Hi, we have a job from a university marine robotics group. They want to steer crawlers by a surround-view picture, like the parking view in a car, and try it on dry floors before anything goes under water. So they need a flipper crawler: a small test rover on tracks that swing to climb, with cameras and laser scanners all round. We build one a year. Aim for 25,000 euros in parts and shop work, not counting their own kit. Students will look after it with hex keys, so fuses and motor plugs must be in reach with the cameras and laptop left in place.

With its flippers up it has to fit an 800 x 800 mm lift floor, and two people must be able to carry it, so 50 kg at most. It should do at least 0.4 m/s, turn on the spot on dry concrete and get up a 100 mm step. Power is 24 V, 790 W in steady running, down their 20 m tether: two 16 mm2 cores fused at 63 A, plus a thinner cable for network and stop. People will drag on that tether. A stop button on the rover and one at the console must both halt the tracks and hold the flippers, but keep the pictures running.

Their kit is four cameras 29 mm square with 185 degree lenses, a video unit for the four, four scanners 60 mm square, and a 15-inch laptop (359 x 247 mm, 2 kg) that rides open on top. Lenses at least 500 mm above the floor, set by hand anywhere from level to 40 degrees down. As for making it, we're a general prototype shop with machining, sheet metal, welding, woodwork, plastics and printing, and we have foundries, moulders, rubber firms and board makers to call on.

## Design

**What the brief asks of the machine**

- I estimate 40 kg, but size the flipper drives for 43 kg.
- On a step the rover may stand on two diagonal flippers. Each then carries 43 x 9.81 / 2 = 211 N at its tip.
- Turning on the spot with the flippers flat scrubs the tracks sideways. At a friction of 0.8 and a mean lever of 0.31 m that is 422 x 0.8 x 0.31 = 105 N m. Over a half gauge of 0.312 m it takes up to 336 N, or 84 N a track.

**Decisions**

1. **Four flippers are the only tracks.** The alternative is a main track each side with flippers outside it. The rover is 703 mm wide over the hub cap screws; two more 46 mm tracks make 795 mm before any gaps, in an 800 mm lift. Four flippers also need no steering gear.

2. **Flipper length comes from the wheelbase.** The axles are 470 mm apart. From axle to idler is 159.5 mm, and the lugs reach 67.3 mm further. Two flippers folded inward take 454 mm and pass each other. Pointed straight down, they raise the axles from 80 to 227 mm, a lift of 147 mm for the 100 mm step.

3. **Motors sit in the body and drive by belts.** Each corner has two drives on one axis. Two 160 mm motor tubes in line need 320 mm, and there are 238 mm from the side plate's face to the middle of the rover. So the motors lie above the axle, with the flipper belt in the inner plane and the track belt in the outer one.

4. **Flipper drive.** The tip load needs 211 N x 0.16 m = 34 N m. A bought 42 mm planetary gear motor gives 15 N m, and a 22 to 54 tooth belt makes 15 x 54 / 22 x 0.96 = 35 N m. A direct gearhead for 35 N m would be larger and dearer. At the motor's pulley the 8 mm pitch belt pulls 15 / 0.028 = 536 N rated and 804 N at the 22.5 N m peak, over the 800 N allowed. The driver boards must cap that peak at 20 N m, or 714 N, which still gives the flipper 47 N m; this isn't set yet.

5. **Track drive.** A turn on the spot needs 84 N x 0.07 m = 5.9 N m a sprocket. A 4.4 N m gear motor through 30 to 60 teeth gives 8.4 N m. At 70 rpm and 440 mm a turn the track runs at 0.51 m/s.

6. **The small pulleys run on their own bearings.** Each turns on a 6805 on a spigot of the motor's nose, within 1 mm of the belt's middle. The gearheads then carry torque and very little of the belt's pull.

7. **One shaft carries both motions.** The 20 mm flipper shaft turns in two 6904 bearings and is keyed to a hub on the outer flipper plate. The track hub spins on it on two more. The shaft is 7075-T6 aluminium, which is strong and leaves the angle sensor's magnet undisturbed.

8. **The track is held by horns.** It is rubber over an aramid band, with 36 drive teeth. An 11 mm horn on each tooth runs in grooves in sprocket, idler and guides, to keep the track on in a skid turn. The flipper plates end 7 mm under its inner face, so a step edge doesn't press the track onto them.

9. **The frame is 20 x 20 mm slotted profile, 600 x 400 mm.** A welded frame needs a jig and machining after welding, for one rover. Profile is sawn and screwed, and its slots take plates, trays and straps without more holes. At each axle a 12 mm brace ties the drive unit to two rails 95 mm apart; the 26 N m I allow for a skid turn becomes about 270 N on each.

10. **A clear cover lifts the cameras.** It is one 3 mm acrylic sheet, cut flat and bent hot. A vacuum-formed cover needs a tool for a single piece. Each corner facet holds a camera in a slotted yoke, each slope a scanner. Two ribs help carry the laptop's weight to the deck.

11. **Electrics sit in four boxes, one per corner.** Each holds a driver board for its two motors, and its outer wall is a door on two screws. The 12 V fuses sit beside their converter in the front right box; in a splitter on the deck they would lie under the cover. The vehicle controller hangs low in a closed tube.

12. **Stopping.** Both buttons lie in a two-channel loop. One relay contact drops the motor contactor; the other cuts the brakes' own feed, so all eight spring brakes close. Cameras and network are fed from ahead of both.

**Making one rover**

- Rails and posts: sawn profile, drilled and tapped.
- Drive plates: laser-cut 6061 aluminium, 5 and 6 mm. The side plates' motor slots are cut with the outline; the axle bore and the screw holes follow in one set-up, so they stay true to each other.
- Noses, hubs, housings and shafts: turned from bar, then milled or drilled. Castings would need patterns for four pieces each.
- 5 mm pitch pulleys: cut from toothed stock, which saves cutting teeth.
- Sprockets, idlers and guides: machined acetal. An aluminium ring spreads the sprocket screws' force, so that the acetal creeps less.
- Tracks: pressed in a mould that parts at mid width. This is the one costly tool, shared by four tracks and any spares.
- Boxes, doors, trays and brackets: laser-cut 5052 sheet, 1 or 2 mm; all but the trays are bent.
- Deck and laptop board: 4 mm plywood, laser-cut.
- Bought: gear motors, belts, bearings, converters, relay, contactor, connectors and fasteners.

**Cables**

- Motor leads rise through grommets into their own box.
- Three 12 V leads rise from the fuse block to the units on the deck.
- A rope, tied to the lower end rail and laced crosswise round the tether's two power cores and its thinner cable, takes their pull, so their plugs don't. The thinner cable hangs slack between its plug and the lacing, and the power cores between their clip and the lacing.
- Leads from the cover have slack for it to stand 150 mm above its seat while they are plugged.

**Assembly and service**

1. Screw the lower frame together and hang the controller tube.
2. Fit braces, inner plates and bearing housings, then the side plates with the flipper motors on them, then the track motors.
3. Push in the shafts; add pulleys and belts, and tension them. The track noses slide, and a cam pushes each flipper motor out.
4. Build each flipper on the bench. The track goes on with the idler pushed in; the guides follow under the slack runs.
5. Raise the posts and upper frame, then fit trays, tether, boxes and doors.
6. Fit the deck and its units, then the cover with cameras and scanners, then the laptop.

**Against the brief**

- 800 x 800 mm lift: met. 703 mm wide and about 715 mm long, over lenses set level. That leaves 48 mm a side for moving the flippers outward.
- 50 kg: met by estimate, at 40 kg. The pieces may add up to 43 kg; to be weighed.
- 0.4 m/s: met. 0.51 m/s, or about 0.48 m/s after the tether's 1.4 V loss.
- Turn on the spot: 8.4 N m against 5.9 N m; to be tested on their concrete.
- 100 mm step: the lift is enough; the climb is to be tested.
- 24 V, 790 W: at the limit; to be measured. Motors 4 x 4.2 + 4 x 2 = 24.8 A and electronics of about 8 A make 32.8 A, or 787 W. If more is measured, the driver boards must limit the motors' current. The 50 A peak is under the 63 A fuse.
- Tether drag: partly met, to be tested. The rope is to take the pull of all three cables. It leaves the end rail 292 mm from the thinner cable's plug and runs 210 mm to the lacing, so these two can get 292 + 210 = 502 mm apart. The cable has about 530 mm between them, and its plug stays free of pull. The power cores' clip is 348 mm from where the rope leaves the rail, so clip and lacing can get 348 + 210 = 558 mm apart. The cores are drawn with about 390 mm between them, and a pull to the left would come on the clip. Each core must be laced with 200 mm more there, which makes 590 mm.
- Stops: to be tested. The circuit is laid out for both buttons. The flipper brakes must hold 34 x 22 / 54 = 14 N m at the gearhead; their torque is still to be had from the motor's maker.
- Lenses: met. At least 585 mm up against 500 mm, level to 49 degrees down against 40.
- Their kit: cameras, scanners and laptop have places drawn to the sizes given. I assumed 130 x 110 x 50 mm for the video unit; the group must confirm it.
- Service: reach met, safety missed. All fuses and the motor plugs are behind the box doors, which open with the cameras and laptop in place. But students would work beside bare belts, as told below.
- Price: not costed, so the 25,000 euros aren't shown. Parts and shop hours, with the guards and the track mould, must be added up before release. Stock profile, toothed stock, 42 mm gear motors and the bent cover help to keep the price down.

**Weak spots**

- At its 15 N m peak the track belt pulls 327 N at the motor's pulley, over its 270 N working load. The driver boards therefore end such a peak after 2 s and fall back to the rated 8.4 N m. That only shortens the overload: they must also cap the peak at 11 N m, or 240 N.
- The flipper drive has only 1 N m in hand at 43 kg, apart from its peak. Each kilogram that the guards add takes 0.8 N m of it, so the drive must be checked again with their weight.
- There is no suspension.
- The flipper belts run open, about 10 mm above the floor beside the tracks. This is a rover for clean, dry floors. The belts can draw in fingers, so each corner needs a fixed guard over both belts, their pulleys and the track motor's end screw. Only the flipper pulley's lower and outward rim stays bare: the belt draws nothing in there, and between the track's lugs a step's edge comes within 4 mm of it. Still to be worked out are the guards' shape, how far the flippers must move outward to make room, and the bending of the longer shafts.
- The flippers pass the track motors' end screws by 3.25 mm. How much of that a skid turn's side load takes up must be worked out with the longer shafts.
- An upright flipper hides a strip of floor from the cameras. Whether the group can steer with that is still to be asked.

I haven't yet drawn the guards, the flippers moved outward on longer shafts, or the power cores' added slack in the model that follows. The guards hold up its release; the slack is left when the cores are laced.

design.py (build123d, millimetres) builds the pieces and their assembly, and ends with product, the parts list, where each made piece names the folder of its shop programs. Its other words: bodies: what moves as one, the first standing still; joins: how the copies of a body hold; joints: a tree, each at 0 in the pose drawn; holds_by: the pair that keeps a setting, or hand, or load; couples: gears, screws, belts and cables; rolls: how it runs on the floor; cables: drawn only; order: each copy with the way it comes from, and how far; show: about six seconds of the product at work; along: threaded on before the wire is fixed; yearly: how many are made in a year; spec: the ratings, loads, sizes and flows of such a product; drives: what moves each axis. Part 1 of 4:

FILE: design.py
"""Flipper-crawler test rover with surround-view cameras and laser scanners.

The tether end (+x) is the rear. At a corner, u is the distance from the middle along x,
v the distance from the middle along y, and angles run from +u toward +z.
"""
from collections import namedtuple
from math import acos, asin, cos, degrees, pi, radians, sin, sqrt, tan

from build123d import *


EDGE = 0.5  # lead-in chamfer
EDGE_BREAK = 0.2  # brushed onto the cut edges that a hand meets, on pieces that can't be tumbled

# Frame of 20 x 20 profile, slot 6
LENGTH, WIDTH = 600, 400
BAR, BAR_CORNER, BAR_CORE = 20, 1.5, 4.2
SLOT_W, SLOT_LIP, SLOT_ROOM, SLOT_DEPTH, SLOT_WEB = 6, 1.6, 12, 6.1, 1.1
LOWER_Z, UPPER_Z = 180, 370
RAIL_V, END_RAIL_U = (WIDTH - BAR) / 2, (LENGTH - BAR) / 2
INNER_RAIL_V = 95
POST_INSET = 7  # the screws of post and cross rail pass each other
BAR_TAP, BAR_COUNTERBORE = 15, 9
BRACE_U, BRACE_T, BRACE_TIP, BRACE_HEEL, BRACE_SCREW_ZS, BRACE_TAP = 244, 12, 22, (14, 54), (124, 142), 13
FOOT_D, FOOT_H, FOOT_FLOOR, FOOT_BORE = 24, 16, 8, 10
BRIDGE_W, BRIDGE_T, BRIDGE_Z = 12, 3, 349
MIDDLE_L, MIDDLE_W, MIDDLE_T, MIDDLE_Z, THRUSTER_PITCH = 184, 38, 3, 295, 44
ATTITUDE_SIZE, ATTITUDE_U, ATTITUDE_PITCH = (26, 38, 40), 79, 24

# White boxes on their trays
BOX_L, BOX_W, BOX_T, BOX_BEND, BOX_TOP_Z, BOX_SEAM = 262, 165, 1, 1.5, 550, 0.5
BOX_WINDOW = (136, 96)  # in the top, closed by the deck
BOX_U, BOX_V = (LENGTH - BOX_L) / 2, (WIDTH - BOX_W) / 2
CROSS_RAIL_US = (BOX_U - (BOX_L - BAR) / 2, END_RAIL_U)
POST_US = (CROSS_RAIL_US[0] + POST_INSET, END_RAIL_U - POST_INSET)
POST_L, CROSS_L = UPPER_Z - LOWER_Z - BAR, WIDTH - 2 * BAR
SHEET_T, SHEET_BEND = 2, 2
TRAY_Z = UPPER_Z + BAR / 2
TRAY_TOP = TRAY_Z + SHEET_T
STRAP_V, STRAP_W, STRAP_UP, STRAP_DOWN, STRAP_PITCH = 153, 22, 42, 40, 33
DOOR_SCREW_AT = (133, 390)
DOOR_LIP, DOOR_TONGUE = 8, 15  # the outer wall of each box is its door
PILLAR_AT, PILLAR_D, PILLAR_TAP = (80, 62), 8, 12  # carries the deck inside each box
PILLAR_L = BOX_TOP_Z - BOX_T - TRAY_TOP
GROMMET_US, GROMMET_V, GROMMET_HOLE, GROMMET_BORE = (120, 164, 208, 252), 62, 35, 28
DRIVER_SIZE, DRIVER_HOLES, DRIVER_AT, PCB_T, STANDOFF_H = (100, 80), (90, 70), (100, 144), 1.6, 8
TRAY_VENT, TRAY_SCREW_V = (76, 64), 80  # the vent lies under the driver board
DRIVER_PLUGS = {"track": (-31, -27), "flipper": (-3, -27), "angle": (11.5, -27), "supply": (29, -27)}
DIN_L, DIN_AT, DIN_PITCH = 140, (222, 132), 70  # top-hat rail 35 x 7.5, EN 60715
DIN_W, DIN_H, DIN_T, DIN_CHANNEL = 35, 7.5, 1, 27
MODULE_L, MODULE_H, TERMINAL_V = 90, 58, 34
LOGIC_W, CONVERTER_W, FUSE_W, CONTACTOR_W, TERMINALS_W, RELAY_W, TERMINAL_PITCH = 52, 70, 27, 36, 54, 22.5, 9
END_CLAMP = (8, 45, 32)
JUNCTION_SIZE, JUNCTION_FOOT, JUNCTION_PITCH = (64, 56, 108), 4, 38
TETHER = ((10, 24), (10, 50), (6, 74))  # diameter and socket height of the two power cores and of the data and stop cable
CLIP_D, CLIP_Z, CLIP_REACH = 21, 250, 19
ROPE_D, ROPE_R = 5, 13

# Belt drives. A belt's back lies outside its pitch line and its land inside; half a tooth is (along, deep), a pulley's groove (radius, depth, flank angle)
AXLE_U, AXLE_Z = 235, 80
Belt = namedtuple("Belt", "pitch width back land tooth groove")
HTD_5M = Belt(5, 15, 1.2, 0.6, ((0.7, 1.9), (1.5, 0)), (1.5, 2.2, 6))  # works at 270 N; the track's rated torque pulls 176 N
HTD_8M = Belt(8, 20, 1.6, 0.7, ((1, 3.2), (1.8, 2.6), (2.4, 1.6), (2.9, 0)), (2.5, 3.5, 20))  # works at 800 N; the flipper pulls 510 N rated and 770 N at its peak
BeltDrive = namedtuple("BeltDrive", "belt large small teeth angle")
TRACK_DRIVE = BeltDrive(HTD_5M, 60, 30, 134, 120)
FLIPPER_DRIVE = BeltDrive(HTD_8M, 54, 22, 89, 135.5)
FLIPPER_DRIVES = {-1: FLIPPER_DRIVE, 1: FLIPPER_DRIVE._replace(teeth=79, angle=119)}  # front, rear
PULLEY_W, PULLEY_FLANGE, PULLEY_FLANGE_D, PULLEY_RECESS = 20, 1.5, 52, 80  # of the track's pulleys
PULLEY_FLANGE_T, PULLEY_FLANGE_PLAY, PULLEY_LIP_D, PULLEY_BEAD_D = 1, 0.2, 41, 43  # a lip at each end of the track motor's pulley is rolled over a flange
PULLEY_MOUTH_D, PULLEY_MOUTH, PULLEY_WEB = 39, 2.5, 4.5
PULLEY_BUSH_D, PULLEY_BUSH_BOLTS = 34, (26, 4)
PULLEY_BUSH_T, PULLEY_BUSH_POCKET = 1.5, 17
PINION_W, PINION_FLANGE_D = 22, 59  # the flipper motor's pulley
PINION_HUB_D, PINION_HUB_T, PINION_BOLTS, PINION_WEB, PINION_RELIEF = 20, 2, (28, 6), 6, 33
WHEEL_W, WHEEL_HUB_D, WHEEL_HUB_L, WHEEL_POCKET, WHEEL_WEB, WHEEL_HOLES, WHEEL_HOLE_D = 24, 40, 29, 120, 6, (80, 6), 25  # the flipper pulley

# Drive unit, from the frame outward
INNER_PLATE_V, INNER_PLATE_T = WIDTH / 2, 5
SIDE_PLATE_V, SIDE_PLATE_T = 232, 6
SIDE_FACE_V = SIDE_PLATE_V + SIDE_PLATE_T
PLATE_GAP = SIDE_PLATE_V - INNER_PLATE_V - INNER_PLATE_T
PLATE_EDGE_U, PLATE_CORNER, PLATE_END_R, PLATE_KNEE_Z = 60, 15, 36, 120
INNER_PLATE_SCREWS, ACCESS_D = (74, 194, 234), 7
WINDOW, WINDOW_R = ((90, 147), (180, 124), (218, 147)), 12  # in the inner plate
SPACER_AT, SPACER_BOLTS, SPACER_SCREWS = (127, 92), 52, 8
SPACER_D, SPACER_BORE = 62, 40
TIE_AT, TIE_D, TIE_TAP = (165, 278), 12, 15
BOSS_D, BOLT_CIRCLE, SPIGOT_D, SPIGOT_PLAY = 66, 56, 45, 0.04
PULLEY_GAP, PLANE_STEP = 3, 24
PINION_V = SIDE_FACE_V + PULLEY_GAP
TRACK_PULLEY_V = PINION_V + PLANE_STEP
MOTOR_D, MOTOR_PILOT, MOTOR_BOLTS, MOTOR_SHAFT, MOTOR_KEY = 42, 25, 35, 12, 4
MOTOR_KEYWAY = MOTOR_SHAFT / 2 + 1.8  # DIN 6885
MotorShaft = namedtuple("MotorShaft", "shoulder length key")
TRACK_SHAFT, FLIPPER_SHAFT, BUSH_L = MotorShaft(9, 24.5, 13), MotorShaft(5, 29.5, 20), 16
TRACK_GEAR_L, FLIPPER_GEAR_L, ENCODER_L = 58, 70, 22
TUBE_D, TUBE_WALL, TUBE_L = 50, 1.5, 160
TUBE_SPIGOT_D, TUBE_SPIGOT, TUBE_SLOT = TUBE_D - 2 * TUBE_WALL - 0.2, 3, TUBE_D + 0.6
CAP_FLANGE, CAP_SPIGOT, CAP_DRAW, CAP_BOLTS = 5, 6.4, 0.6, 30
MOTOR_L = TUBE_L - CAP_SPIGOT - CAP_DRAW  # the cap clamps the tube against the nose, and stays short of the motor
Gland = namedtuple("Gland", "thread flats dome height bore")
HOUSING_GLAND, MOTOR_GLAND = Gland(12, 15, 16.7, 22, 6.5), Gland(16, 19, 21.2, 25, 10)

# Each motor is a cartridge with its nose, tube and cap. The nose slides along the belt, x away from the axle; its clamp screws lie clear of pulleys and belts
TAKE_UP = 2  # either way
NOSE_WALL, NOSE_FLANGE, NOSE_FLANGE_D, NOSE_EAR_R, NOSE_EARS = 6, 6, 54, 8, ((12, 33), (12, -33))  # the track motor's, on the side plate's outer face
SLIDE_T, SLIDE_D, SLIDE_EAR_R, SLIDE_EARS = 8, 52, 7, ((-32, 22), (-45, 0), (-32, -22))  # the flipper motor's, on its inner face
SLIDE_BORE, SLIDE_COUNTERBORE = PINION_HUB_D + 1, (8, 2.6)
CAM_D, CAM_T, CAM_THROW, CAM_KEY, CAM_KEY_AT, CAM_STOP_D = 22, 3, 2.5, 4, 8, 7  # an eccentric under the middle screw pushes off a stop and tensions the belt
CAM_AT, CAM_REACH = SLIDE_EARS[1], (CAM_D + CAM_STOP_D) / 2
TRACK_MOTOR_V, FLIPPER_MOTOR_V = SIDE_FACE_V + PLANE_STEP - NOSE_WALL, SIDE_PLATE_V - SLIDE_T

# Flipper shaft and what turns on it
Bearing = namedtuple("Bearing", "bore outside width ring seat")
AXLE_BEARING, IDLER_BEARING, PINION_BEARING = Bearing(20, 37, 9, 25.5, 36.98), Bearing(10, 26, 8, 15.1, 25.92), Bearing(25, 37, 7, 28.8, 36.98)  # 6904, 6000 and 6805
PINION_BEARING_V = PINION_V + (PINION_W - PINION_BEARING.width) / 2  # under the middle of the belt, so that the gearhead takes torque alone
PULLEY_WEB_V = TRACK_PULLEY_V + PULLEY_W - PULLEY_MOUTH - PULLEY_WEB
PULLEY_BEARING_V = PULLEY_WEB_V - EDGE - PINION_BEARING.width  # the track motor's pulley has the same bearing under its belt
BEARING_SPAN, HUB_SPAN, SHOULDER_D, RELIEF_D, SLEEVE_PLAY = 40, 30, 24.5, 33, 0.2
SHIM_D, SHIM_T = 28, 1  # DIN 988, between a keyed hub and an inner ring
HOUSING_L, TRACK_HUB_L = BEARING_SPAN + AXLE_BEARING.width, HUB_SPAN + AXLE_BEARING.width
HOUSING_V, FLIPPER_PULLEY_V = SIDE_FACE_V - HOUSING_L, SIDE_FACE_V + SHIM_T
TRACK_HUB_V = FLIPPER_PULLEY_V + WHEEL_HUB_L + SHIM_T
FLIPPER_HUB_V = TRACK_HUB_V + TRACK_HUB_L + SHIM_T
BEARING_VS = (HOUSING_V, HOUSING_V + BEARING_SPAN, TRACK_HUB_V, TRACK_HUB_V + HUB_SPAN)
SHIM_VS = (SIDE_FACE_V, TRACK_HUB_V - SHIM_T, FLIPPER_HUB_V - SHIM_T)
COLLAR_L, MAGNET_D, MAGNET_H, MAGNET_SEAT, SHAFT_TAP = 3, 6, 3, 6.1, 16
KEY_W, KEY_L, KEY_SEAT, KEY_RISE = 6, 28, 3.5, 2.8  # DIN 6885, two to a hub: 32 MPa on its flanks at the rated torque
KEY_VS = [v + EDGE + KEY_L / 2 for v in (FLIPPER_PULLEY_V, FLIPPER_HUB_V)]
KEYWAYS = (AXLE_BEARING.bore + 2 * KEY_RISE, KEY_W)
SENSOR_D, SENSOR_H, SENSOR_EAR, SENSOR_PITCH = 51, 24, 4, 60
NECK_D, NECK_L, NECK_V = 66, 10, TRACK_PULLEY_V + PULLEY_W
WEB_T = 8  # of track pulley and sprocket

# Flipper
FLIPPER_ANGLE, TRACK_V, TRACK_W = 83, 312, 46
CORD_W, CORD_T, CORD_NOSE = 42, 0.8, 1.5  # the ply on the track's pitch line, and the ribs that carry it in the mould
TRACK_PITCH, TRACK_TEETH, SPROCKET_TEETH, IDLER_TEETH = 20, 36, 22, 18
TRACK_LAND, TRACK_BACK, TRACK_TOOTH_R, TRACK_TOOTH_W = 1.5, 4, 4, 38
LUG_H, LUG_ROOT, LUG_TIP, LUG_L = 6, 10, 6, 34
HORN_H, HORN_ROOT, HORN_TIP = 11, (14, 12), (8, 9)  # on each tooth, from the land; length and width
HORN_WAY = (HORN_ROOT[1] + 1, HORN_H + 1)  # its groove in sprocket and idler: width, and depth from the land
CHEEK_T, CHEEK_GAP, CHEEK_PLAY, TENSION_SLOT = 3, 40, 7, 8  # the plates' edges lie so far under the land that a step can't press the track onto them
CHEEK_VS = (TRACK_V - CHEEK_GAP / 2 - CHEEK_T, TRACK_V + CHEEK_GAP / 2)
SPROCKET_W, SPROCKET_POCKET, GROOVE_R = 34, 105, 4.3
WEB_HOLES, WEB_HOLE_D, WEB_CIRCLE = 8, 16, 84
SPROCKET_RING_PLAY = 0.2  # on the track hub's spigot
IDLER_W, IDLER_HOLES, IDLER_HOLE_D, IDLER_CIRCLE, IDLER_SHOULDER, IDLER_TAP = 34, 6, 22, 58, 14, 12
GUIDE_AT, GUIDE_PITCH = 88, 57
GUIDE_L, GUIDE_SUNK, GUIDE_NOSE_R, GUIDE_HEEL_R, GUIDE_PLAY, GUIDE_TAP = 89, 8.5, 3, 6.5, 0.3, 10.5  # its screws lie so far under its face
GUIDE_GROOVE = HORN_H + EDGE - TRACK_TOOTH_R
BUSH_D, BUSH_FLANGE_D, BUSH_FLANGE, CHEEK_WINDOW = 72, 78, 2.4, 70
HUB_FLANGE_D, HUB_FLANGE_T, HUB_BOLTS, HUB_D, HUB_H = 96, 4, 84, 68, 8
HUB_PILOT, HUB_POCKET_D, HUB_POCKET = 36, 27, 7
END_WASHER_D, END_WASHER_T = 26, 3
HUB_FACE_V = CHEEK_VS[1] + CHEEK_T + HUB_FLANGE_T + HUB_H
SHAFT_L = HUB_FACE_V - HUB_POCKET - 1 - HOUSING_V
HUB_CAP_T, HUB_CAP_TAP, WHITE_CAP_D = 3, 6.5, 70
HUB_CAP_SCREWS = {-1: (35, 2), 1: (56, 6)}  # circle and count, front and rear

# Controller housing
CAN_D, CAN_WALL, CAN_L, CAN_X, CAN_Z = 120, 5, 170, 35, 170
CAN_MOUTH, CAN_SEAT, CAN_RAMP = (114, 7.5), (112, 17), 2.5  # bored, diameter and depth: the O-ring passes the screw holes in the mouth untouched
LID_FLANGE, LID_SPIGOT, LID_SCREW_AT, LID_GROOVE_AT, LID_GROOVE = 5, 16, 4.5, 11, (109, 2.8)
LID_PLAY, LID_TAP, HANGER_TAP, SHELF_TAP = 0.2, 8, 12, 10
LID_NECK_D, LID_SPIGOT_D = CAN_MOUTH[0] - LID_PLAY, CAN_SEAT[0] - LID_PLAY
LID_GLANDS, LID_POCKET = ((-26, 8), (0, 0), (26, 8)), 80  # the middle gland lies in line with the network plug
HANGER_SCREWS, HANGER_W, HANGER_TAB, HANGER_KNEE = ((-30, -35), (30, -35)), 20, 26, 48
SHELF_L, SHELF_W, SHELF_Z, SHELF_FOOT, SHELF_PITCH = 132, 72, -16, 22, 30
CONTROLLER_SIZE, CONTROLLER_HOLES, CONTROLLER_AT = (100, 66), (90, 56), 81
JACK_AT, JACK_SIZE, NETWORK_PLUG = -38, (21, 16, 13.5), (25, 12, 9)  # RJ45, and what stands out of it with its boot

# Clear cover; sizes are inside
COVER_T, COVER_BEND, COVER_SEAM = 3, 3, 0.8
COVER_Z, COVER_DROP, COVER_CHAMFER, SLOPE, FACET_SLOPE = 715, 66, 35, 45, 40
COVER_U, COVER_V = LENGTH / 2 - COVER_T, WIDTH / 2 - COVER_T
TOP_U, TOP_V = COVER_U - COVER_DROP, COVER_V - COVER_DROP
RIB_U, RIB_W = 60, 22
DECK_T, DECK_PLAY, DECK_HOLES, DECK_HOLE_D = 4, 1, ((0, 0), (158, 0)), 34
DECK_TOP = BOX_TOP_Z + DECK_T
BRACKET_W, BRACKET_LEG, BRACKET_HOLE = 16, 22, 14
BRACKET_RISE, BRACKET_TIP, BRACKET_LEAD = 26, 10, 30  # the tip leans in, and leads the cover onto its seat from 5 aside
BRACKET_AT = (235, COVER_V - BRACKET_HOLE)
STOP_AT, STOP_HOLE = (130, 598), 22.3  # on the far wall
SCANNER_AT, SCANNER_W, SCANNER_H, SCANNER_PITCH, SCANNER_PLUG, CABLE_HOLE = 43, 60, 87, 40, 12, 14
CAMERA_W, CAMERA_L, CAMERA_REAR, CAMERA_PLUG, CAMERA_TILT = 29, 30, 5, 16, 45
PIVOT_AT, PIVOT_H, LOCK_R, CAMERA_RANGE, CAMERA_HOLE_AT = 122, 21, 19, (-CAMERA_TILT, 4), 52  # from level down to the cover's corner
YOKE_L, YOKE_TOP, YOKE_SCREWS = 32, 17, (-3, 13)
LAPTOP_SIZE, LAPTOP_Y, LID_H, LID_T, HINGE_R, HINGE_L = (359, 247, 14), 6, 233, 4.5, 6, 280
BOARD_SIZE, BOARD_CHAMFER, PAD_SIZE, PAD_AT = (424, 256, 4), 14, (110, 26, 6), (135, 114)
PAD_BACK = 2  # each half of a pad is a backing with its hooks or loops
BOARD_Z = COVER_Z + COVER_T
LAPTOP_Z = BOARD_Z + BOARD_SIZE[2] + PAD_SIZE[2]
HINGE_AT = (0, LAPTOP_Y - LAPTOP_SIZE[1] / 2 + HINGE_R, LAPTOP_Z + LAPTOP_SIZE[2] - HINGE_R)
STOP_Y, LAPTOP_PORT_YS, LAPTOP_CABLE_AT = 25, (-92, -72), (221, -40)
Unit = namedtuple("Unit", "size at ports")  # units on the deck, with the sockets in their tops
VIDEO_UNIT = Unit((130, 110, 50), (-140, -125, DECK_TOP), [(x, 40) for x in (-50, -30, -10, 10, 30, 50)])
NETWORK_SWITCH = Unit((110, 118, 33), (235, 17, DECK_TOP), [(-44, y) for y in range(-45, 46, 18)])
SCANNER_HUB = Unit((66, 92, 32), (248, 16, DECK_TOP + 33), [(-22, y) for y in range(-35, 36, 14)])
LAPTOP_ADAPTER = Unit((40, 28, 58), (-28, -82, DECK_TOP), [(-10, 0), (10, 0)])

# Holes: tap drill, clearance and pitch by thread; the hole of a self-clinching M4 nut and M3 standoff
TAP_DRILL = {3: 2.5, 4: 3.3, 5: 4.2, 6: 5, 12: 10.5, 16: 14.5}
CLEAR = {3: 3.4, 4: 4.5, 5: 5.5, 6: 6.6}
PITCH = {3: 0.5, 4: 0.7, 5: 0.8, 6: 1, 12: 1.5, 16: 1.5, 22: 1.5}
CLINCH_HOLE, STANDOFF_HOLE = 5.4, 4.2
M3_WASHER_T, M5_WASHER_T, LARGE_WASHER_T, NYLON_WASHER_T = 0.5, 1, 2, 0.8

CORNERS = {"front left": (-1, -1), "rear left": (1, -1), "rear right": (1, 1), "front right": (-1, 1)}
FLIPPER_POSE = {**{c: FLIPPER_ANGLE for c in CORNERS.values()}, CORNERS["rear right"]: FLIPPER_ANGLE + 360 / FLIPPER_DRIVE.large}
SPROCKET_POSE = {**FLIPPER_POSE, CORNERS["rear right"]: FLIPPER_ANGLE + 12 * 360 / TRACK_DRIVE.large}
UP, DOWN = (Align.CENTER, Align.CENTER, Align.MIN), (Align.CENTER, Align.CENTER, Align.MAX)


# ---------------------------------------------------------------- geometry of belts and bolt circles

def ring(diameter, count, start=0, centre=(0, 0)):
    """The points of a bolt circle."""
    angles = [radians(start + 360 * k / count) for k in range(count)]
    return [(centre[0] + diameter / 2 * cos(a), centre[1] + diameter / 2 * sin(a)) for a in angles]


def grid(length, width):
    return [(x * length / 2, y * width / 2) for x in (-1, 1) for y in (-1, 1)]


class Loop:
    """The pitch line of a toothed belt: the large wheel at the origin, the small one at x = span."""

    def __init__(self, pitch, teeth, large, small):
        self.pitch, self.teeth = pitch, teeth
        self.r1, self.r2 = large * pitch / (2 * pi), small * pitch / (2 * pi)
        self.span = pitch * teeth / 2
        for _ in range(6):
            self.lean = asin((self.r1 - self.r2) / self.span)
            self.run = pitch * teeth / 2 - self.r1 * (pi / 2 + self.lean) - self.r2 * (pi / 2 - self.lean)
            self.span = self.run / cos(self.lean)

    def place(self, s):
        """s along the loop, clockwise from the back of the large wheel; the place's x points out of the loop."""
        length = self.pitch * self.teeth
        s %= length
        hand, s = (1, s) if s <= length / 2 else (-1, length - s)
        wrap = self.r1 * (pi / 2 + self.lean)
        if s <= wrap + self.run:
            out, along = pi - min(s, wrap) / self.r1, max(s - wrap, 0)
            x, y = self.r1 * cos(out) + along * sin(out), self.r1 * sin(out) - along * cos(out)
        else:
            out = (length / 2 - s) / self.r2
            x, y = self.span + self.r2 * cos(out), self.r2 * sin(out)
        return Location((x, hand * y, 0), hand * degrees(out))

    def outline(self, offset):
        return hull([((0, 0), self.r1 + offset), ((self.span, 0), self.r2 + offset)])


def hull(circles):
    """The face inside a band drawn anticlockwise round circles (centre, radius)."""
    normals = []
    for (a, ra), (b, rb) in zip(circles, circles[1:] + circles[:1]):
        step = Vector(b) - Vector(a)
        normals.append(step.normalized().rotate(Axis.Z, degrees(asin((ra - rb) / step.length)) - 90))
    edges = []
    for k, (centre, r) in enumerate(circles):
        after, r_after = circles[(k + 1) % len(circles)]
        start, end = Vector(centre) + normals[k - 1] * r, Vector(centre) + normals[k] * r
        edges.append(Edge.make_tangent_arc(start, normals[k - 1].rotate(Axis.Z, 90), end))
        edges.append(Edge.make_line(end, Vector(after) + normals[k] * r_after))
    return Face(Wire(edges))


def belt_loop(drive):
    return Loop(drive.belt.pitch, drive.teeth, drive.large, drive.small)


def motor_at(drive):
    """The motor's axis, at the centre distance of its belt."""
    return ring(2 * belt_loop(drive).span, 1, drive.angle, (AXLE_U, AXLE_Z))[0]


def belt_phase(drive):
    """Where the belt's first tooth lies when the large pulley is in line with the flipper."""
    return radians(drive.angle - FLIPPER_ANGLE) * belt_loop(drive).r1 % drive.belt.pitch


def motor_angle(drive):
    loop = belt_loop(drive)
    return drive.angle - degrees((belt_phase(drive) - loop.pitch * drive.teeth / 2) % loop.pitch / loop.r2)


def on_nose(drive, points):
    """The (u, z) of points that are given along and across a motor's belt."""
    return [tuple((Location((*motor_at(drive), 0), drive.angle) * Pos(x, y)).position)[:2] for x, y in points]


def rim_d(belt, teeth):
    return round(teeth * belt.pitch / pi - 2 * belt.land, 1)


def groove_way(belt, teeth, beyond):
    """The middle of the round bottom of the groove on +x, and the two points that a circle of its size reaches along the flanks."""
    radius, depth, flank = belt.groove
    bottom = (rim_d(belt, teeth) / 2 - depth + radius, 0)
    return [bottom, *[ring(2 * beyond, 1, way * flank, bottom)[0] for way in (-1, 1)]]


def toothed_rim(belt, teeth):
    """The section of an HTD pulley."""
    radius, depth, _ = belt.groove
    groove = hull([(at, radius) for at in groove_way(belt, teeth, depth)])
    with BuildSketch() as rim:
        Circle(rim_d(belt, teeth) / 2)
        with PolarLocations(0, teeth):
            add(groove, mode=Mode.SUBTRACT)
    return rim.sketch


TRACK = Loop(TRACK_PITCH, TRACK_TEETH, SPROCKET_TEETH, IDLER_TEETH)
SPROCKET_D = round(2 * (TRACK.r1 - TRACK_LAND), 1)
IDLER_D = round(2 * (TRACK.r2 - TRACK_LAND - TRACK_TOOTH_R), 1)
GUIDE_OFFSET = TRACK.r1 - TRACK_LAND - TRACK_TOOTH_R - GUIDE_PLAY - GUIDE_SUNK
GUIDES = [Rot(0, 0, -hand * degrees(TRACK.lean)) * Location((GUIDE_AT - GUIDE_OFFSET * TRACK.lean, hand * GUIDE_OFFSET, 0), 90 - 90 * hand) for hand in (1, -1)]
GUIDE_SCREWS = [tuple((guide * Pos(way * GUIDE_PITCH / 2, 0)).position)[:2] for guide in GUIDES for way in (-1, 1)]


# ---------------------------------------------------------------- features

def boss(diameter, start, end, mode=Mode.ADD):
    with Locations((0, 0, start)):
        Cylinder(diameter / 2, end - start, align=UP, mode=mode)


def bore(diameter, start, end):
    boss(diameter, start, end, Mode.SUBTRACT)


def tapped(thread, depth):
    """A blind thread below the current places, drilled three pitches deeper."""
    Cylinder(thread / 2, depth, align=DOWN, mode=Mode.SUBTRACT)
    Cylinder(TAP_DRILL[thread] / 2, depth + 3 * PITCH[thread], align=DOWN, mode=Mode.SUBTRACT)


def rims(part, *circles):
    """The round edges (diameter, z) about the piece's axis."""
    return [edge for edge in part.edges().filter_by(GeomType.CIRCLE) for d, z in circles
            if abs(edge.radius - d / 2) < 1e-3 and (edge.arc_center - Vector(0, 0, z)).length < 1e-3]


def facing_down(z, points=((0, 0),)):
    return Locations(*[Location((x, y, z), (180, 0, 0)) for x, y in points])


# A flange of a sheet piece: the middle of its bend line and the way it points, in the face that it hangs on;
# the width and angle of the bend; its own outline, with y pointing away from the bend; the flanges on it.
Flange = namedtuple("Flange", "at heading width angle outline flanges", defaults=[()])
Blank = namedtuple("Blank", "thickness radius outline flanges")


def fold(blank, plane=Plane.XY):
    """Adds the sheet below the plane, and bends up each of its flanges."""
    extrude(plane * blank.outline, amount=blank.thickness, dir=-plane.z_dir)
    for flange in blank.flanges:
        root = plane.location * Location((*flange.at, 0), flange.heading - 90)
        hinge = root * Pos(0, 0, blank.radius)
        cut = Plane(root * Pos(0, 0, -blank.thickness / 2) * Rot(90, 0, 0)) * Face.make_rect(flange.width, blank.thickness)
        revolve(cut, Axis(hinge.position, hinge.x_axis.direction), flange.angle)
        bent = Plane(hinge * Rot(flange.angle, 0, 0) * Pos(0, 0, -blank.radius))
        fold(blank._replace(outline=flange.outline, flanges=flange.flanges), bent)


def tab(width, length, holes=(), corner=2):
    """A flange's outline with round far corners; holes are (x, y, diameter)."""
    with BuildSketch() as outline:
        Rectangle(width, length, align=(Align.CENTER, Align.MIN))
        if corner:
            fillet(outline.vertices().group_by(Axis.Y)[-1], corner)
        for x, y, d in holes:
            with Locations((x, y)):
                Circle(d / 2, mode=Mode.SUBTRACT)
    return outline.sketch


def symmetric(points, holes=()):
    """An outline from its right half, bottom to top; holes are (x, y, diameter)."""
    with BuildSketch() as outline:
        Polygon(*points, *[(-x, y) for x, y in points[::-1] if x], align=None)
        for x, y, d in holes:
            with Locations((x, y)):
                Circle(d / 2, mode=Mode.SUBTRACT)
    return outline.sketch


# ---------------------------------------------------------------- frame

def bar_section():
    half, flank = BAR / 2, BAR / 2 - SLOT_DEPTH - SLOT_WEB
    slot = [(half, SLOT_W / 2), (half - SLOT_LIP, SLOT_W / 2), (half - SLOT_LIP, SLOT_ROOM / 2),
            (SLOT_ROOM / 2 + SLOT_WEB, SLOT_ROOM / 2), (half - SLOT_DEPTH, flank)]
    with BuildSketch() as section:
        RectangleRounded(BAR, BAR, BAR_CORNER)
        with PolarLocations(0, 4):
            Polygon(*slot, *[(x, -y) for x, y in slot[::-1]], align=None, mode=Mode.SUBTRACT)
        Circle(BAR_CORE / 2, mode=Mode.SUBTRACT)
    return section.sketch


# A length of profile along x: threads in its ends; screw holes from the top (+z), the side (+y) and the bottom as (x, sunk)
Rail = namedtuple("Rail", "length tapped top side bottom brushed", defaults=[(), (), (), False])
BRACE_HOLES = [(way * BRACE_U, True) for way in (-1, 1)]
LONG_RAIL = Rail(LENGTH, False, [(way * u, u == POST_US[0]) for u in POST_US for way in (-1, 1)], [(way * END_RAIL_U, True) for way in (-1, 1)], BRACE_HOLES, brushed=True)
BOX_RAIL = Rail(BOX_L, False, [(u - BOX_U, True) for u in POST_US], [(u - BOX_U, True) for u in CROSS_RAIL_US])
END_RAIL = Rail(CROSS_L, True, [(way * INNER_RAIL_V, True) for way in (-1, 1)])
CROSS_RAIL, INNER_RAIL, POST = Rail(CROSS_L, True), Rail(LENGTH - 2 * BAR, True, BRACE_HOLES), Rail(POST_L, True)


def make_rail(rail):
    section = bar_section()
    with BuildPart() as part:
        extrude(Plane.YZ * section, amount=rail.length / 2, both=True)
        if rail.brushed:
            chamfer(part.faces().filter_by(Plane.YZ).edges(), EDGE_BREAK)
        if rail.tapped:
            with Locations(*[Location((way * rail.length / 2, 0, 0), (0, way * 90, 0)) for way in (-1, 1)]):
                Cylinder(5 / 2, BAR_TAP, align=DOWN, mode=Mode.SUBTRACT)
        for turn, holes in ((0, rail.top), (-90, rail.side), (180, rail.bottom)):
            for x, sunk in holes:
                with Locations(Rot(turn, 0, 0) * Pos(x, 0, BAR / 2)):
                    Cylinder(CLEAR[5] / 2, BAR, align=DOWN, mode=Mode.SUBTRACT)
                    if sunk:
                        Cylinder(BAR_COUNTERBORE / 2, SLOT_DEPTH, align=DOWN, mode=Mode.SUBTRACT)
    return part.part


def make_long_rail():
    return make_rail(LONG_RAIL)


def make_end_rail():
    return make_rail(END_RAIL)


def make_inner_rail():
    return make_rail(INNER_RAIL)


def make_post():
    return make_rail(POST)


def make_box_rail():
    return make_rail(BOX_RAIL)


def make_cross_rail():
    return make_rail(CROSS_RAIL)


def make_corner_foot():
    with BuildPart() as part:
        boss(FOOT_D, 0, FOOT_H)
        bore(CLEAR[5], 0, FOOT_H)
        bore(FOOT_BORE, FOOT_FLOOR, FOOT_H)
        chamfer(rims(part, (FOOT_D, FOOT_H)), 2)
        chamfer(rims(part, (FOOT_D, 0)), EDGE)
    return part.part


def make_bridge_strip():
    with BuildPart() as part:
        with BuildSketch():
            RectangleRounded(2 * POST_US[0] + BAR, BRIDGE_W, 2)
            with GridLocations(2 * POST_US[0], 0, 2, 1):
                Circle(CLEAR[5] / 2, mode=Mode.SUBTRACT)
        extrude(amount=BRIDGE_T)
    return part.part


def make_middle_plate():
    with BuildPart() as part:
        with BuildSketch():
            RectangleRounded(MIDDLE_L, MIDDLE_W, 3)
            with GridLocations(2 * POST_US[0], 0, 2, 1):
                Circle(CLEAR[5] / 2, mode=Mode.SUBTRACT)
            with GridLocations(THRUSTER_PITCH, 0, 2, 1):
                Circle(CLEAR[6] / 2, mode=Mode.SUBTRACT)
            with GridLocations(2 * ATTITUDE_U, ATTITUDE_PITCH, 2, 2):
                Circle(CLEAR[3] / 2, mode=Mode.SUBTRACT)
        extrude(amount=MIDDLE_T)
    return part.part


# ---------------------------------------------------------------- drive unit

AXLE = (AXLE_U, AXLE_Z)
HOUSING_SCREWS = ring(BOLT_CIRCLE, 4, 45, AXLE)
PLATE_SCREWS = HOUSING_SCREWS + ring(SPACER_BOLTS, SPACER_SCREWS, 0, SPACER_AT)
SENSOR_SCREWS = ring(SENSOR_PITCH, 2, 90, AXLE)
NOSE_SCREWS = on_nose(TRACK_DRIVE, NOSE_EARS)
BRACE_SCREWS = [(BRACE_U, z) for z in BRACE_SCREW_ZS]
PLATE_FOOT = [((PLATE_EDGE_U + PLATE_CORNER, PLATE_KNEE_Z), PLATE_CORNER), (SPACER_AT, PLATE_END_R), (AXLE, PLATE_END_R)]
MOTOR_SEAT, PILOT_SEAT = MOTOR_D + 0.4, MOTOR_PILOT + 0.1
GEARHEAD_SCREWS = ring(MOTOR_BOLTS, 4, 45)
BRACE_TOP, BRACE_VS = LOWER_Z - BAR / 2, (INNER_RAIL_V, RAIL_V)


def cam_stop(end):
    return on_nose(FLIPPER_DRIVES[end], [(CAM_AT[0] - CAM_REACH, 0)])[0]


def make_side_plate(end):
    flipper, head = FLIPPER_DRIVES[end], on_nose(TRACK_DRIVE, [(TAKE_UP, 0)])[0]
    outline = hull(PLATE_FOOT + [(TIE_AT, PLATE_CORNER), (NOSE_SCREWS[1], NOSE_EAR_R), (head, TUBE_SLOT / 2 + NOSE_WALL), ((PLATE_EDGE_U + PLATE_CORNER, TIE_AT[1]), PLATE_CORNER)])
    with BuildPart() as part:
        with BuildSketch():
            add(outline)
            for drive, points, width in ((TRACK_DRIVE, [(0, 0)], TUBE_SLOT), (flipper, [(0, 0)], PINION_BEARING.bore + 0.3), (flipper, SLIDE_EARS, CLEAR[5])):
                with Locations(*on_nose(drive, points)):
                    SlotCenterToCenter(2 * TAKE_UP, width, rotation=drive.angle, mode=Mode.SUBTRACT)
        extrude(amount=SIDE_PLATE_T / 2, both=True)
        for places, d in (([AXLE], SPIGOT_D), ([TIE_AT], CLEAR[6]), (PLATE_SCREWS, CLEAR[4]), (NOSE_SCREWS, 5), ([cam_stop(end)], 4),
                          ([(u, LOWER_Z) for u in INNER_PLATE_SCREWS[:-1]], ACCESS_D)):  # a key reaches the inner plate's screws through these
            with Locations(*places):
                Hole(d / 2)
    return part.part


def make_front_side_plate():
    return make_side_plate(-1)


def make_rear_side_plate():
    return make_side_plate(1)


def make_inner_plate():
    outline = hull(PLATE_FOOT + [((INNER_PLATE_SCREWS[-1], LOWER_Z), BAR / 2), ((PLATE_EDGE_U + BAR / 2, LOWER_Z), BAR / 2)])
    with BuildPart() as part:
        extrude(outline, amount=INNER_PLATE_T / 2, both=True)
        extrude(hull([(at, WINDOW_R) for at in WINDOW]), amount=INNER_PLATE_T / 2, both=True, mode=Mode.SUBTRACT)
        for at, d in ((AXLE, SPIGOT_D), (SPACER_AT, SPACER_BORE)):
            with Locations(at):
                Hole(d / 2)
        with Locations(*[(u, LOWER_Z) for u in INNER_PLATE_SCREWS], *BRACE_SCREWS):
            Hole(CLEAR[5] / 2)
        with Locations(*PLATE_SCREWS):
            Hole(4 / 2)
        with Locations(*SENSOR_SCREWS):
            Hole(3 / 2)
    return part.part


def make_plate_brace():
    """A knee under the long and the inner rail, over the axle: it sets the drive unit's place, and takes a skid turn's 26 N m as 270 N on each rail."""
    tip, (heel, deep) = INNER_RAIL_V - BAR / 2, BRACE_HEEL
    with BuildPart() as part:
        with BuildSketch() as outline:
            Polygon((tip, BRACE_TOP - BRACE_TIP), (INNER_PLATE_V - heel, BRACE_TOP - deep), (INNER_PLATE_V, BRACE_TOP - deep), (INNER_PLATE_V, BRACE_TOP), (tip, BRACE_TOP), align=None)
            fillet([corner for corner in outline.vertices() if corner.X < INNER_PLATE_V and corner.Y < BRACE_TOP], BRACE_T / 2)
        extrude(amount=BRACE_T / 2, both=True)
        with Locations(*[Location((v, BRACE_TOP, 0), (-90, 0, 0)) for v in BRACE_VS], *[Location((INNER_PLATE_V, z, 0), (0, 90, 0)) for z in BRACE_SCREW_ZS]):
            tapped(5, BRACE_TAP)
    return part.part


def make_bearing_housing():
    spigot, seat, start = SPIGOT_D - SPIGOT_PLAY, AXLE_BEARING.seat, SIDE_PLATE_V - PLATE_GAP - HOUSING_V
    with BuildPart() as part:
        boss(spigot, 0, HOUSING_L)
        boss(BOSS_D, start, start + PLATE_GAP)
        bore(RELIEF_D, 0, HOUSING_L)
        bore(seat, 0, AXLE_BEARING.width)  # 6904, N7
        bore(seat, BEARING_SPAN, HOUSING_L)
        chamfer(rims(part, *[(d, z) for d in (spigot, seat) for z in (0, HOUSING_L)], (BOSS_D, start), (BOSS_D, start + PLATE_GAP)), EDGE)
        with PolarLocations(BOLT_CIRCLE / 2, len(HOUSING_SCREWS), 45):
            Hole(CLEAR[4] / 2)
    return part.part


def make_plate_spacer():
    with BuildPart() as part:
        boss(SPACER_D, 0, PLATE_GAP)
        bore(SPACER_BORE, 0, PLATE_GAP)
        chamfer(rims(part, *[(d, z) for d in (SPACER_D, SPACER_BORE) for z in (0, PLATE_GAP)]), EDGE)
        with PolarLocations(SPACER_BOLTS / 2, SPACER_SCREWS):
            Hole(CLEAR[4] / 2)
    return part.part


def make_tie_bar():
    with BuildPart() as part:
        boss(TIE_D, -SIDE_PLATE_V, SIDE_PLATE_V)
        with Locations((0, 0, SIDE_PLATE_V)):
            tapped(6, TIE_TAP)
        with facing_down(-SIDE_PLATE_V):
            tapped(6, TIE_TAP)
    return part.part


def nose_outline():
    middle = ((0, 0), NOSE_FLANGE_D / 2)
    return hull([middle, (NOSE_EARS[0], NOSE_EAR_R), middle, (NOSE_EARS[1], NOSE_EAR_R)])


def nose_slots():
    with BuildSketch() as slots:
        with Locations(*NOSE_EARS):
            SlotCenterToCenter(2 * TAKE_UP, CLEAR[5])
    return slots.sketch


def make_motor_nose():
    """Carries the track motor in the outer belt plane, and the pulley's bearing on its spigot; the motor's tube passes through the side plate."""
    slots, face, pilot = nose_slots(), PLANE_STEP - NOSE_WALL, MOTOR_PILOT + SPIGOT_PLAY
    spigot, end = PINION_BEARING.bore - 0.02, PULLEY_BEARING_V + PINION_BEARING.width - SIDE_FACE_V
    with BuildPart() as part:
        extrude(nose_outline(), amount=NOSE_FLANGE)
        boss(TUBE_D, NOSE_FLANGE, PLANE_STEP)
        boss(spigot, PLANE_STEP, end)  # 6805, g6: the inner ring stands still and floats
        boss(TUBE_SPIGOT_D, -TUBE_SPIGOT, 0)
        bore(MOTOR_SEAT, -TUBE_SPIGOT, face)
        bore(pilot, face, face + TUBE_SPIGOT)  # holds the gearhead's shaft in line with the bearing
        bore(SLIDE_BORE, face, end)
        chamfer(rims(part, (spigot, end), (SLIDE_BORE, end), (TUBE_D, PLANE_STEP), (TUBE_SPIGOT_D, -TUBE_SPIGOT), (MOTOR_SEAT, -TUBE_SPIGOT), (pilot, face)), EDGE)
        extrude(slots, amount=NOSE_FLANGE, mode=Mode.SUBTRACT)
        with Locations(*GEARHEAD_SCREWS):
            Hole(CLEAR[4] / 2)
    return part.part


def make_motor_pulley(rolled=True):
    """Turns on the nose's bearing, which takes the belt's pull. Until they are rolled over the flanges, its lips stand straight."""
    rim, bearing, web = toothed_rim(HTD_5M, TRACK_DRIVE.small), PULLEY_BEARING_V - TRACK_PULLEY_V, PULLEY_WEB_V - TRACK_PULLEY_V
    bead, pilot = PULLEY_FLANGE - PULLEY_FLANGE_T, PINION_HUB_D + SPIGOT_PLAY
    start, end = (0, PULLEY_W) if rolled else (-bead, PULLEY_W + bead)
    with BuildPart() as part:
        extrude(Plane.XY.offset(PULLEY_FLANGE) * rim, amount=PULLEY_W - 2 * PULLEY_FLANGE)
        boss(PULLEY_LIP_D, start, end)
        if rolled:
            boss(PULLEY_BEAD_D, start, start + bead)
            boss(PULLEY_BEAD_D, end - bead, end)
        bore(PULLEY_MOUTH_D, start, PULLEY_MOUTH)
        bore(PULLEY_MOUTH_D, web + PULLEY_WEB, end)
        bore(PINION_BEARING.seat, 0, bearing + PINION_BEARING.width)  # 6805, N7
        bore(PINION_RELIEF, 0, web)
        bore(pilot, 0, PULLEY_W)
        chamfer(rims(part, (PINION_BEARING.seat, PULLEY_MOUTH), (pilot, web + PULLEY_WEB)), EDGE)
        with Locations(*ring(*PULLEY_BUSH_BOLTS, 45)):
            Hole(3 / 2)
    return part.part


def make_pulley_flange():
    with BuildPart() as part:
        boss(PULLEY_FLANGE_D, 0, PULLEY_FLANGE_T)
        Hole((PULLEY_LIP_D + PULLEY_FLANGE_PLAY) / 2)
    return part.part


def make_pulley_bush():
    """Reaches into the nose's spigot to the gearhead's keyed shaft; its disc is screwed to the pulley's web, and the end screw lies sunk in it."""
    disc, d = PULLEY_W - PULLEY_MOUTH, MOTOR_SHAFT + 0.02
    face = disc + PULLEY_BUSH_T
    with BuildPart() as part:
        boss(PINION_HUB_D, 0, disc)
        boss(PULLEY_BUSH_D, disc, face)
        bore(d, 0, face)
        bore(PULLEY_BUSH_POCKET, BUSH_L, face)
        chamfer(rims(part, (PINION_HUB_D, 0), (d, 0)), EDGE)
        Box(MOTOR_KEYWAY, MOTOR_KEY, BUSH_L, align=(Align.MIN, Align.CENTER, Align.MIN), mode=Mode.SUBTRACT)
        with Locations(*ring(*PULLEY_BUSH_BOLTS, 45)):
            Hole(CLEAR[3] / 2)
    return part.part


def slide_outline():
    return hull([((0, 0), SLIDE_D / 2), *[(at, SLIDE_EAR_R) for at in SLIDE_EARS]])


def make_flipper_motor_nose():
    """Carries the flipper motor; its spigot passes through the side plate and carries the pulley's bearing."""
    spigot, end = PINION_BEARING.bore - 0.02, PINION_BEARING_V + PINION_BEARING.width - FLIPPER_MOTOR_V
    with BuildPart() as part:
        extrude(slide_outline(), amount=SLIDE_T)
        boss(spigot, SLIDE_T, end)  # 6805, g6: the inner ring stands still and floats
        boss(TUBE_SPIGOT_D, -TUBE_SPIGOT, 0)
        bore(MOTOR_SEAT, -TUBE_SPIGOT, 0)
        bore(PILOT_SEAT, 0, TUBE_SPIGOT)
        bore(SLIDE_BORE, 0, end)
        chamfer(rims(part, (spigot, end), (SLIDE_BORE, end), (TUBE_SPIGOT_D, -TUBE_SPIGOT), (MOTOR_SEAT, -TUBE_SPIGOT), (PILOT_SEAT, 0)), EDGE)
        with Locations(*[(x, y, SLIDE_T) for x, y in GEARHEAD_SCREWS]):
            Cylinder(CLEAR[4] / 2, SLIDE_T, align=DOWN, mode=Mode.SUBTRACT)
            Cylinder(SLIDE_COUNTERBORE[0] / 2, SLIDE_COUNTERBORE[1], align=DOWN, mode=Mode.SUBTRACT)
        with Locations(*SLIDE_EARS):
            Hole(5 / 2)
    return part.part


def make_tension_cam():
    with BuildPart() as part:
        with BuildSketch():
            with Locations((CAM_THROW, 0)):
                Circle(CAM_D / 2)
            Circle(5.2 / 2, mode=Mode.SUBTRACT)
            with Locations((CAM_KEY_AT, 0)):
                RegularPolygon(CAM_KEY / 2 + 0.1, 6, major_radius=False, rotation=30, mode=Mode.SUBTRACT)  # it is turned with a hex key
        extrude(amount=CAM_T)
    return part.part


def make_flipper_motor_pulley():
    rim, (bearing, web) = toothed_rim(HTD_8M, FLIPPER_DRIVE.small), (PINION_BEARING_V - PINION_V, PINION_W - PINION_WEB)
    mouth, pilot = PINION_BEARING.outside + 2, PINION_HUB_D + 0.04
    with BuildPart() as part:
        extrude(rim, amount=PINION_W)
        boss(PINION_FLANGE_D, -PULLEY_FLANGE, 0)
        bore(mouth, -PULLEY_FLANGE, bearing - EDGE)
        bore(PINION_BEARING.seat, 0, bearing + PINION_BEARING.width)  # 6805, N7
        bore(PINION_RELIEF, 0, web)
        bore(pilot, 0, PINION_W)
        chamfer(rims(part, (PINION_BEARING.seat, bearing - EDGE), (pilot, PINION_W)), EDGE)
        with PolarLocations(PINION_BOLTS[0] / 2, PINION_BOLTS[1]):
            Hole(4 / 2)
    return part.part


def make_flipper_motor_hub():
    """Reaches through the nose to the gearhead's shaft; its disc is the pulley's outer flange."""
    disc, d = PINION_V + PINION_W - FLIPPER_MOTOR_V - FLIPPER_SHAFT.shoulder, MOTOR_SHAFT + 0.02
    with BuildPart() as part:
        boss(PINION_HUB_D, 0, disc)
        boss(PINION_FLANGE_D, disc, disc + PINION_HUB_T)
        bore(d, 0, disc + PINION_HUB_T)
        chamfer(rims(part, (PINION_HUB_D, 0), (d, 0), (PINION_FLANGE_D, disc)), EDGE)
        Box(MOTOR_KEYWAY, MOTOR_KEY, disc + PINION_HUB_T, align=(Align.MIN, Align.CENTER, Align.MIN), mode=Mode.SUBTRACT)
        with PolarLocations(PINION_BOLTS[0] / 2, PINION_BOLTS[1]):
            Hole(CLEAR[4] / 2)
    return part.part

def make_flipper_pulley():
    rim, d = toothed_rim(HTD_8M, FLIPPER_DRIVE.large), AXLE_BEARING.bore + 0.02
    with BuildPart() as part:
        extrude(rim, amount=WHEEL_W)
        bore(WHEEL_POCKET, 0, WHEEL_W - WHEEL_WEB)
        boss(WHEEL_HUB_D, 0, WHEEL_HUB_L)
        bore(d, 0, WHEEL_HUB_L)
        chamfer(rims(part, (d, 0), (WHEEL_HUB_D, WHEEL_HUB_L)), EDGE)
        Box(*KEYWAYS, WHEEL_HUB_L, align=UP, mode=Mode.SUBTRACT)
        with PolarLocations(WHEEL_HOLES[0] / 2, WHEEL_HOLES[1]):
            Hole(WHEEL_HOLE_D / 2)
    return part.part


def make_track_pulley():
    rim = toothed_rim(HTD_5M, TRACK_DRIVE.large)
    with BuildPart() as part:
        extrude(rim, amount=PULLEY_W)
        bore(PULLEY_RECESS, 0, PULLEY_W - WEB_T)
        bore(SPIGOT_D, 0, PULLEY_W)
        chamfer(rims(part, (SPIGOT_D, PULLEY_W)), EDGE)
        with PolarLocations(BOLT_CIRCLE / 2, 4, 45):
            Hole(CLEAR[4] / 2)
    return part.part


def make_motor_tube():
    with BuildPart() as part:
        boss(TUBE_D, 0, TUBE_L)
        bore(TUBE_D - 2 * TUBE_WALL, 0, TUBE_L)
    return part.part


def make_motor_cap():
    with BuildPart() as part:
        boss(TUBE_D, -CAP_FLANGE, 0)
        boss(TUBE_SPIGOT_D, -CAP_FLANGE - CAP_SPIGOT, -CAP_FLANGE)
        chamfer(rims(part, (TUBE_D, 0), (TUBE_SPIGOT_D, -CAP_FLANGE - CAP_SPIGOT)), 2 * EDGE)
        Hole(MOTOR_GLAND.thread / 2)  # M16 x 1.5
        with PolarLocations(CAP_BOLTS / 2, 2):
            Hole(CLEAR[3] / 2)
    return part.part


# ---------------------------------------------------------------- flipper

def make_flipper_shaft():
    d = AXLE_BEARING.bore
    with BuildPart() as part:
        boss(SHOULDER_D, -COLLAR_L, 0)
        boss(d, 0, SHAFT_L)  # 6904, h6: the inner rings are clamped endwise
        chamfer(rims(part, (SHOULDER_D, -COLLAR_L), (d, SHAFT_L)), EDGE)
        bore(MAGNET_SEAT, -COLLAR_L, MAGNET_H - COLLAR_L)
        with Locations((0, 0, SHAFT_L)):
            tapped(6, SHAFT_TAP)
        for way in (-1, 1):
            with BuildSketch(Plane.YZ.offset(way * d / 2)):
                with Locations(*[(0, v - HOUSING_V) for v in KEY_VS]):
                    SlotOverall(KEY_L, KEY_W, rotation=90)
            extrude(amount=-way * KEY_SEAT, mode=Mode.SUBTRACT)
    return part.part


def make_sleeve(outside, inside, length):
    with BuildPart() as part:
        boss(outside, 0, length)
        bore(inside, 0, length)
        chamfer(part.edges().filter_by(GeomType.CIRCLE), 0.3)
    return part.part


def make_bearing_sleeve():
    return make_sleeve(SHOULDER_D, AXLE_BEARING.bore + SLEEVE_PLAY, BEARING_SPAN - AXLE_BEARING.width)


def make_hub_sleeve():
    return make_sleeve(SHOULDER_D, AXLE_BEARING.bore + SLEEVE_PLAY, HUB_SPAN - AXLE_BEARING.width)


def make_idler_spacer():
    return make_sleeve(IDLER_SHOULDER, IDLER_BEARING.bore + SLEEVE_PLAY, (CHEEK_GAP - IDLER_W) / 2)


def make_end_washer():
    with BuildPart() as part:
        boss(END_WASHER_D, 0, END_WASHER_T)
        chamfer(rims(part, (END_WASHER_D, END_WASHER_T)), EDGE)
        Hole(CLEAR[6] / 2)
    return part.part


def make_track_hub():
    spigot, seat, neck = SPIGOT_D - SPIGOT_PLAY, AXLE_BEARING.seat, NECK_V - TRACK_HUB_V
    with BuildPart() as part:
        boss(spigot, 0, TRACK_HUB_L)
        boss(NECK_D, neck, neck + NECK_L)
        bore(RELIEF_D, 0, TRACK_HUB_L)
        bore(seat, 0, AXLE_BEARING.width)  # 6904, N7
        bore(seat, HUB_SPAN, TRACK_HUB_L)
        chamfer(rims(part, *[(d, z) for d in (spigot, seat) for z in (0, TRACK_HUB_L)], (NECK_D, neck), (NECK_D, neck + NECK_L)), EDGE)
        with PolarLocations(BOLT_CIRCLE / 2, 8):  # in turn for pulley and sprocket
            Hole(4 / 2)
    return part.part


def horn_groove(pitch_radius, width):
    """Sinks the groove for the track's horns round the middle of a wheel."""
    start, end = (width - HORN_WAY[0]) / 2, (width + HORN_WAY[0]) / 2
    bore(2 * pitch_radius, start, end)
    boss(horn_root_d(pitch_radius), start, end)


def horn_root_d(pitch_radius):
    return int(2 * (pitch_radius - TRACK_LAND - HORN_WAY[1]))


def make_sprocket():
    with BuildPart() as part:
        with BuildSketch():
            Circle(SPROCKET_D / 2)
            with PolarLocations(SPROCKET_D / 2, SPROCKET_TEETH):
                Circle(GROOVE_R, mode=Mode.SUBTRACT)
        extrude(amount=SPROCKET_W)
        horn_groove(TRACK.r1, SPROCKET_W)
        bore(SPROCKET_POCKET, WEB_T, SPROCKET_W)
        Hole(SPIGOT_D / 2)
        with PolarLocations(BOLT_CIRCLE / 2, 4):
            Hole(CLEAR[4] / 2)
        with PolarLocations(WEB_CIRCLE / 2, WEB_HOLES, 180 / WEB_HOLES):
            Hole(WEB_HOLE_D / 2)
    return part.part


def make_sprocket_ring():
    """It spreads the screws' force over the sprocket's acetal web, opposite the track hub's neck."""
    with BuildPart() as part:
        boss(NECK_D, 0, SHEET_T)
        Hole((SPIGOT_D + SPROCKET_RING_PLAY) / 2)
        with PolarLocations(BOLT_CIRCLE / 2, 4):
            Hole(CLEAR[4] / 2)
    return part.part


def make_idler():
    seat = IDLER_BEARING.seat
    with BuildPart() as part:
        boss(IDLER_D, 0, IDLER_W)
        horn_groove(TRACK.r2, IDLER_W)
        bore(IDLER_BEARING.outside - 4, 0, IDLER_W)
        bore(seat, 0, IDLER_BEARING.width)  # 6000
        bore(seat, IDLER_W - IDLER_BEARING.width, IDLER_W)
        chamfer(rims(part, *[(d, z) for d in (IDLER_D, seat) for z in (0, IDLER_W)]), EDGE)
        with PolarLocations(IDLER_CIRCLE / 2, IDLER_HOLES):
            Hole(IDLER_HOLE_D / 2)
    return part.part


def make_idler_axle():
    end, shoulder = CHEEK_GAP / 2 - 0.2, IDLER_W / 2 - IDLER_BEARING.width
    with BuildPart() as part:
        boss(IDLER_BEARING.bore, -end, end)
        boss(IDLER_SHOULDER, -shoulder, shoulder)
        chamfer(rims(part, (IDLER_BEARING.bore, -end), (IDLER_BEARING.bore, end)), EDGE)
        with Locations((0, 0, end)):
            tapped(5, IDLER_TAP)
        with facing_down(-end):
            tapped(5, IDLER_TAP)
    return part.part


def make_flipper_plate(centre_hole, nuts=(), window=0):
    outline = TRACK.outline(-TRACK_LAND - CHEEK_PLAY)
    with BuildPart() as part:
        with BuildSketch():
            add(outline)
            Circle(centre_hole / 2, mode=Mode.SUBTRACT)
            with Locations((TRACK.span, 0)):
                SlotCenterToCenter(TENSION_SLOT, CLEAR[5], mode=Mode.SUBTRACT)  # the idler slides here to tension the track
            with Locations(*GUIDE_SCREWS):
                Circle(CLEAR[4] / 2, mode=Mode.SUBTRACT)
            if window:
                with Locations((GUIDE_AT, 0)):
                    Circle(window / 2, mode=Mode.SUBTRACT)
            for at in nuts:
                with Locations(at):
                    Circle(CLINCH_HOLE / 2, mode=Mode.SUBTRACT)
        extrude(amount=CHEEK_T)
    return part.part


HUB_SCREWS = ring(HUB_BOLTS, 6)


def make_inner_flipper_plate():
    return make_flipper_plate(BUSH_D + 0.2, window=CHEEK_WINDOW)


def make_outer_flipper_plate():
    return make_flipper_plate(HUB_PILOT + 0.2, HUB_SCREWS)


def make_flipper_bush():
    with BuildPart() as part:
        boss(BUSH_D, 0, CHEEK_T)
        boss(BUSH_FLANGE_D, CHEEK_T, CHEEK_T + BUSH_FLANGE)
        bore(NECK_D + 0.2, 0, CHEEK_T + BUSH_FLANGE)
        chamfer(rims(part, (BUSH_D, 0), (NECK_D + 0.2, 0)), EDGE)
    return part.part


def guide_outline():
    """The track's teeth slide on its upper face; its ends reach in under them toward sprocket and idler."""
    noses = [((way * GUIDE_L / 2, GUIDE_SUNK - GUIDE_NOSE_R), GUIDE_NOSE_R) for way in (1, -1)]
    return hull(noses + [((way * GUIDE_PITCH / 2, 0), GUIDE_HEEL_R) for way in (-1, 1)])


def make_track_guide():
    ends = ring(GUIDE_PITCH, 2)
    with BuildPart() as part:
        extrude(guide_outline(), amount=CHEEK_GAP)
        with Locations((0, GUIDE_SUNK, CHEEK_GAP / 2)):
            Box(2 * GUIDE_L, 2 * GUIDE_GROOVE, HORN_WAY[0], mode=Mode.SUBTRACT)
        with Locations(*[(x, y, CHEEK_GAP) for x, y in ends]):
            tapped(4, GUIDE_TAP)
        with facing_down(0, ends):
            tapped(4, GUIDE_TAP)
    return part.part


def make_flipper_hub():
    plate, face, d = CHEEK_VS[1] + CHEEK_T - FLIPPER_HUB_V, HUB_FACE_V - FLIPPER_HUB_V, AXLE_BEARING.bore + 0.02
    with BuildPart() as part:
        boss(HUB_PILOT, 0, plate)
        boss(HUB_FLANGE_D, plate, plate + HUB_FLANGE_T)
        boss(HUB_D, plate + HUB_FLANGE_T, face)
        bore(d, 0, face)
        bore(HUB_POCKET_D, face - HUB_POCKET, face)
        chamfer(rims(part, (HUB_PILOT, 0), (HUB_FLANGE_D, plate + HUB_FLANGE_T), (HUB_D, face), (d, 0)), EDGE)
        Box(*KEYWAYS, face, align=UP, mode=Mode.SUBTRACT)
        with Locations(*HUB_SCREWS):
            Hole(CLEAR[4] / 2)
        with Locations(*[(x, y, face) for pattern in HUB_CAP_SCREWS.values() for x, y in ring(*pattern, 90)]):
            tapped(3, HUB_CAP_TAP)
    return part.part


def make_hub_cap(diameter, end):
    with BuildPart() as part:
        boss(diameter, 0, HUB_CAP_T)
        with Locations(*ring(*HUB_CAP_SCREWS[end], 90)):
            Hole(CLEAR[3] / 2)
    return part.part


def make_front_hub_cap():
    return make_hub_cap(WHITE_CAP_D, -1)


def make_rear_hub_cap():
    return make_hub_cap(HUB_D, 1)


def make_track_cord():
    band = Face(TRACK.outline(CORD_T / 2).outer_wire(), [TRACK.outline(-CORD_T / 2).outer_wire()])
    with BuildPart() as part:
        extrude(band, amount=CORD_W / 2, both=True)
    return part.part


def track_horn():
    """A guide horn on the land, pointing into the loop."""
    with BuildPart() as part:
        for size, depth in ((HORN_ROOT, 0), (HORN_TIP, HORN_H)):
            with BuildSketch(Plane.YZ.offset(-TRACK_LAND - depth)):
                Rectangle(*size)
        loft()
        extrude(part.faces().sort_by(Axis.X)[-1], amount=TRACK_LAND)
    return part.part
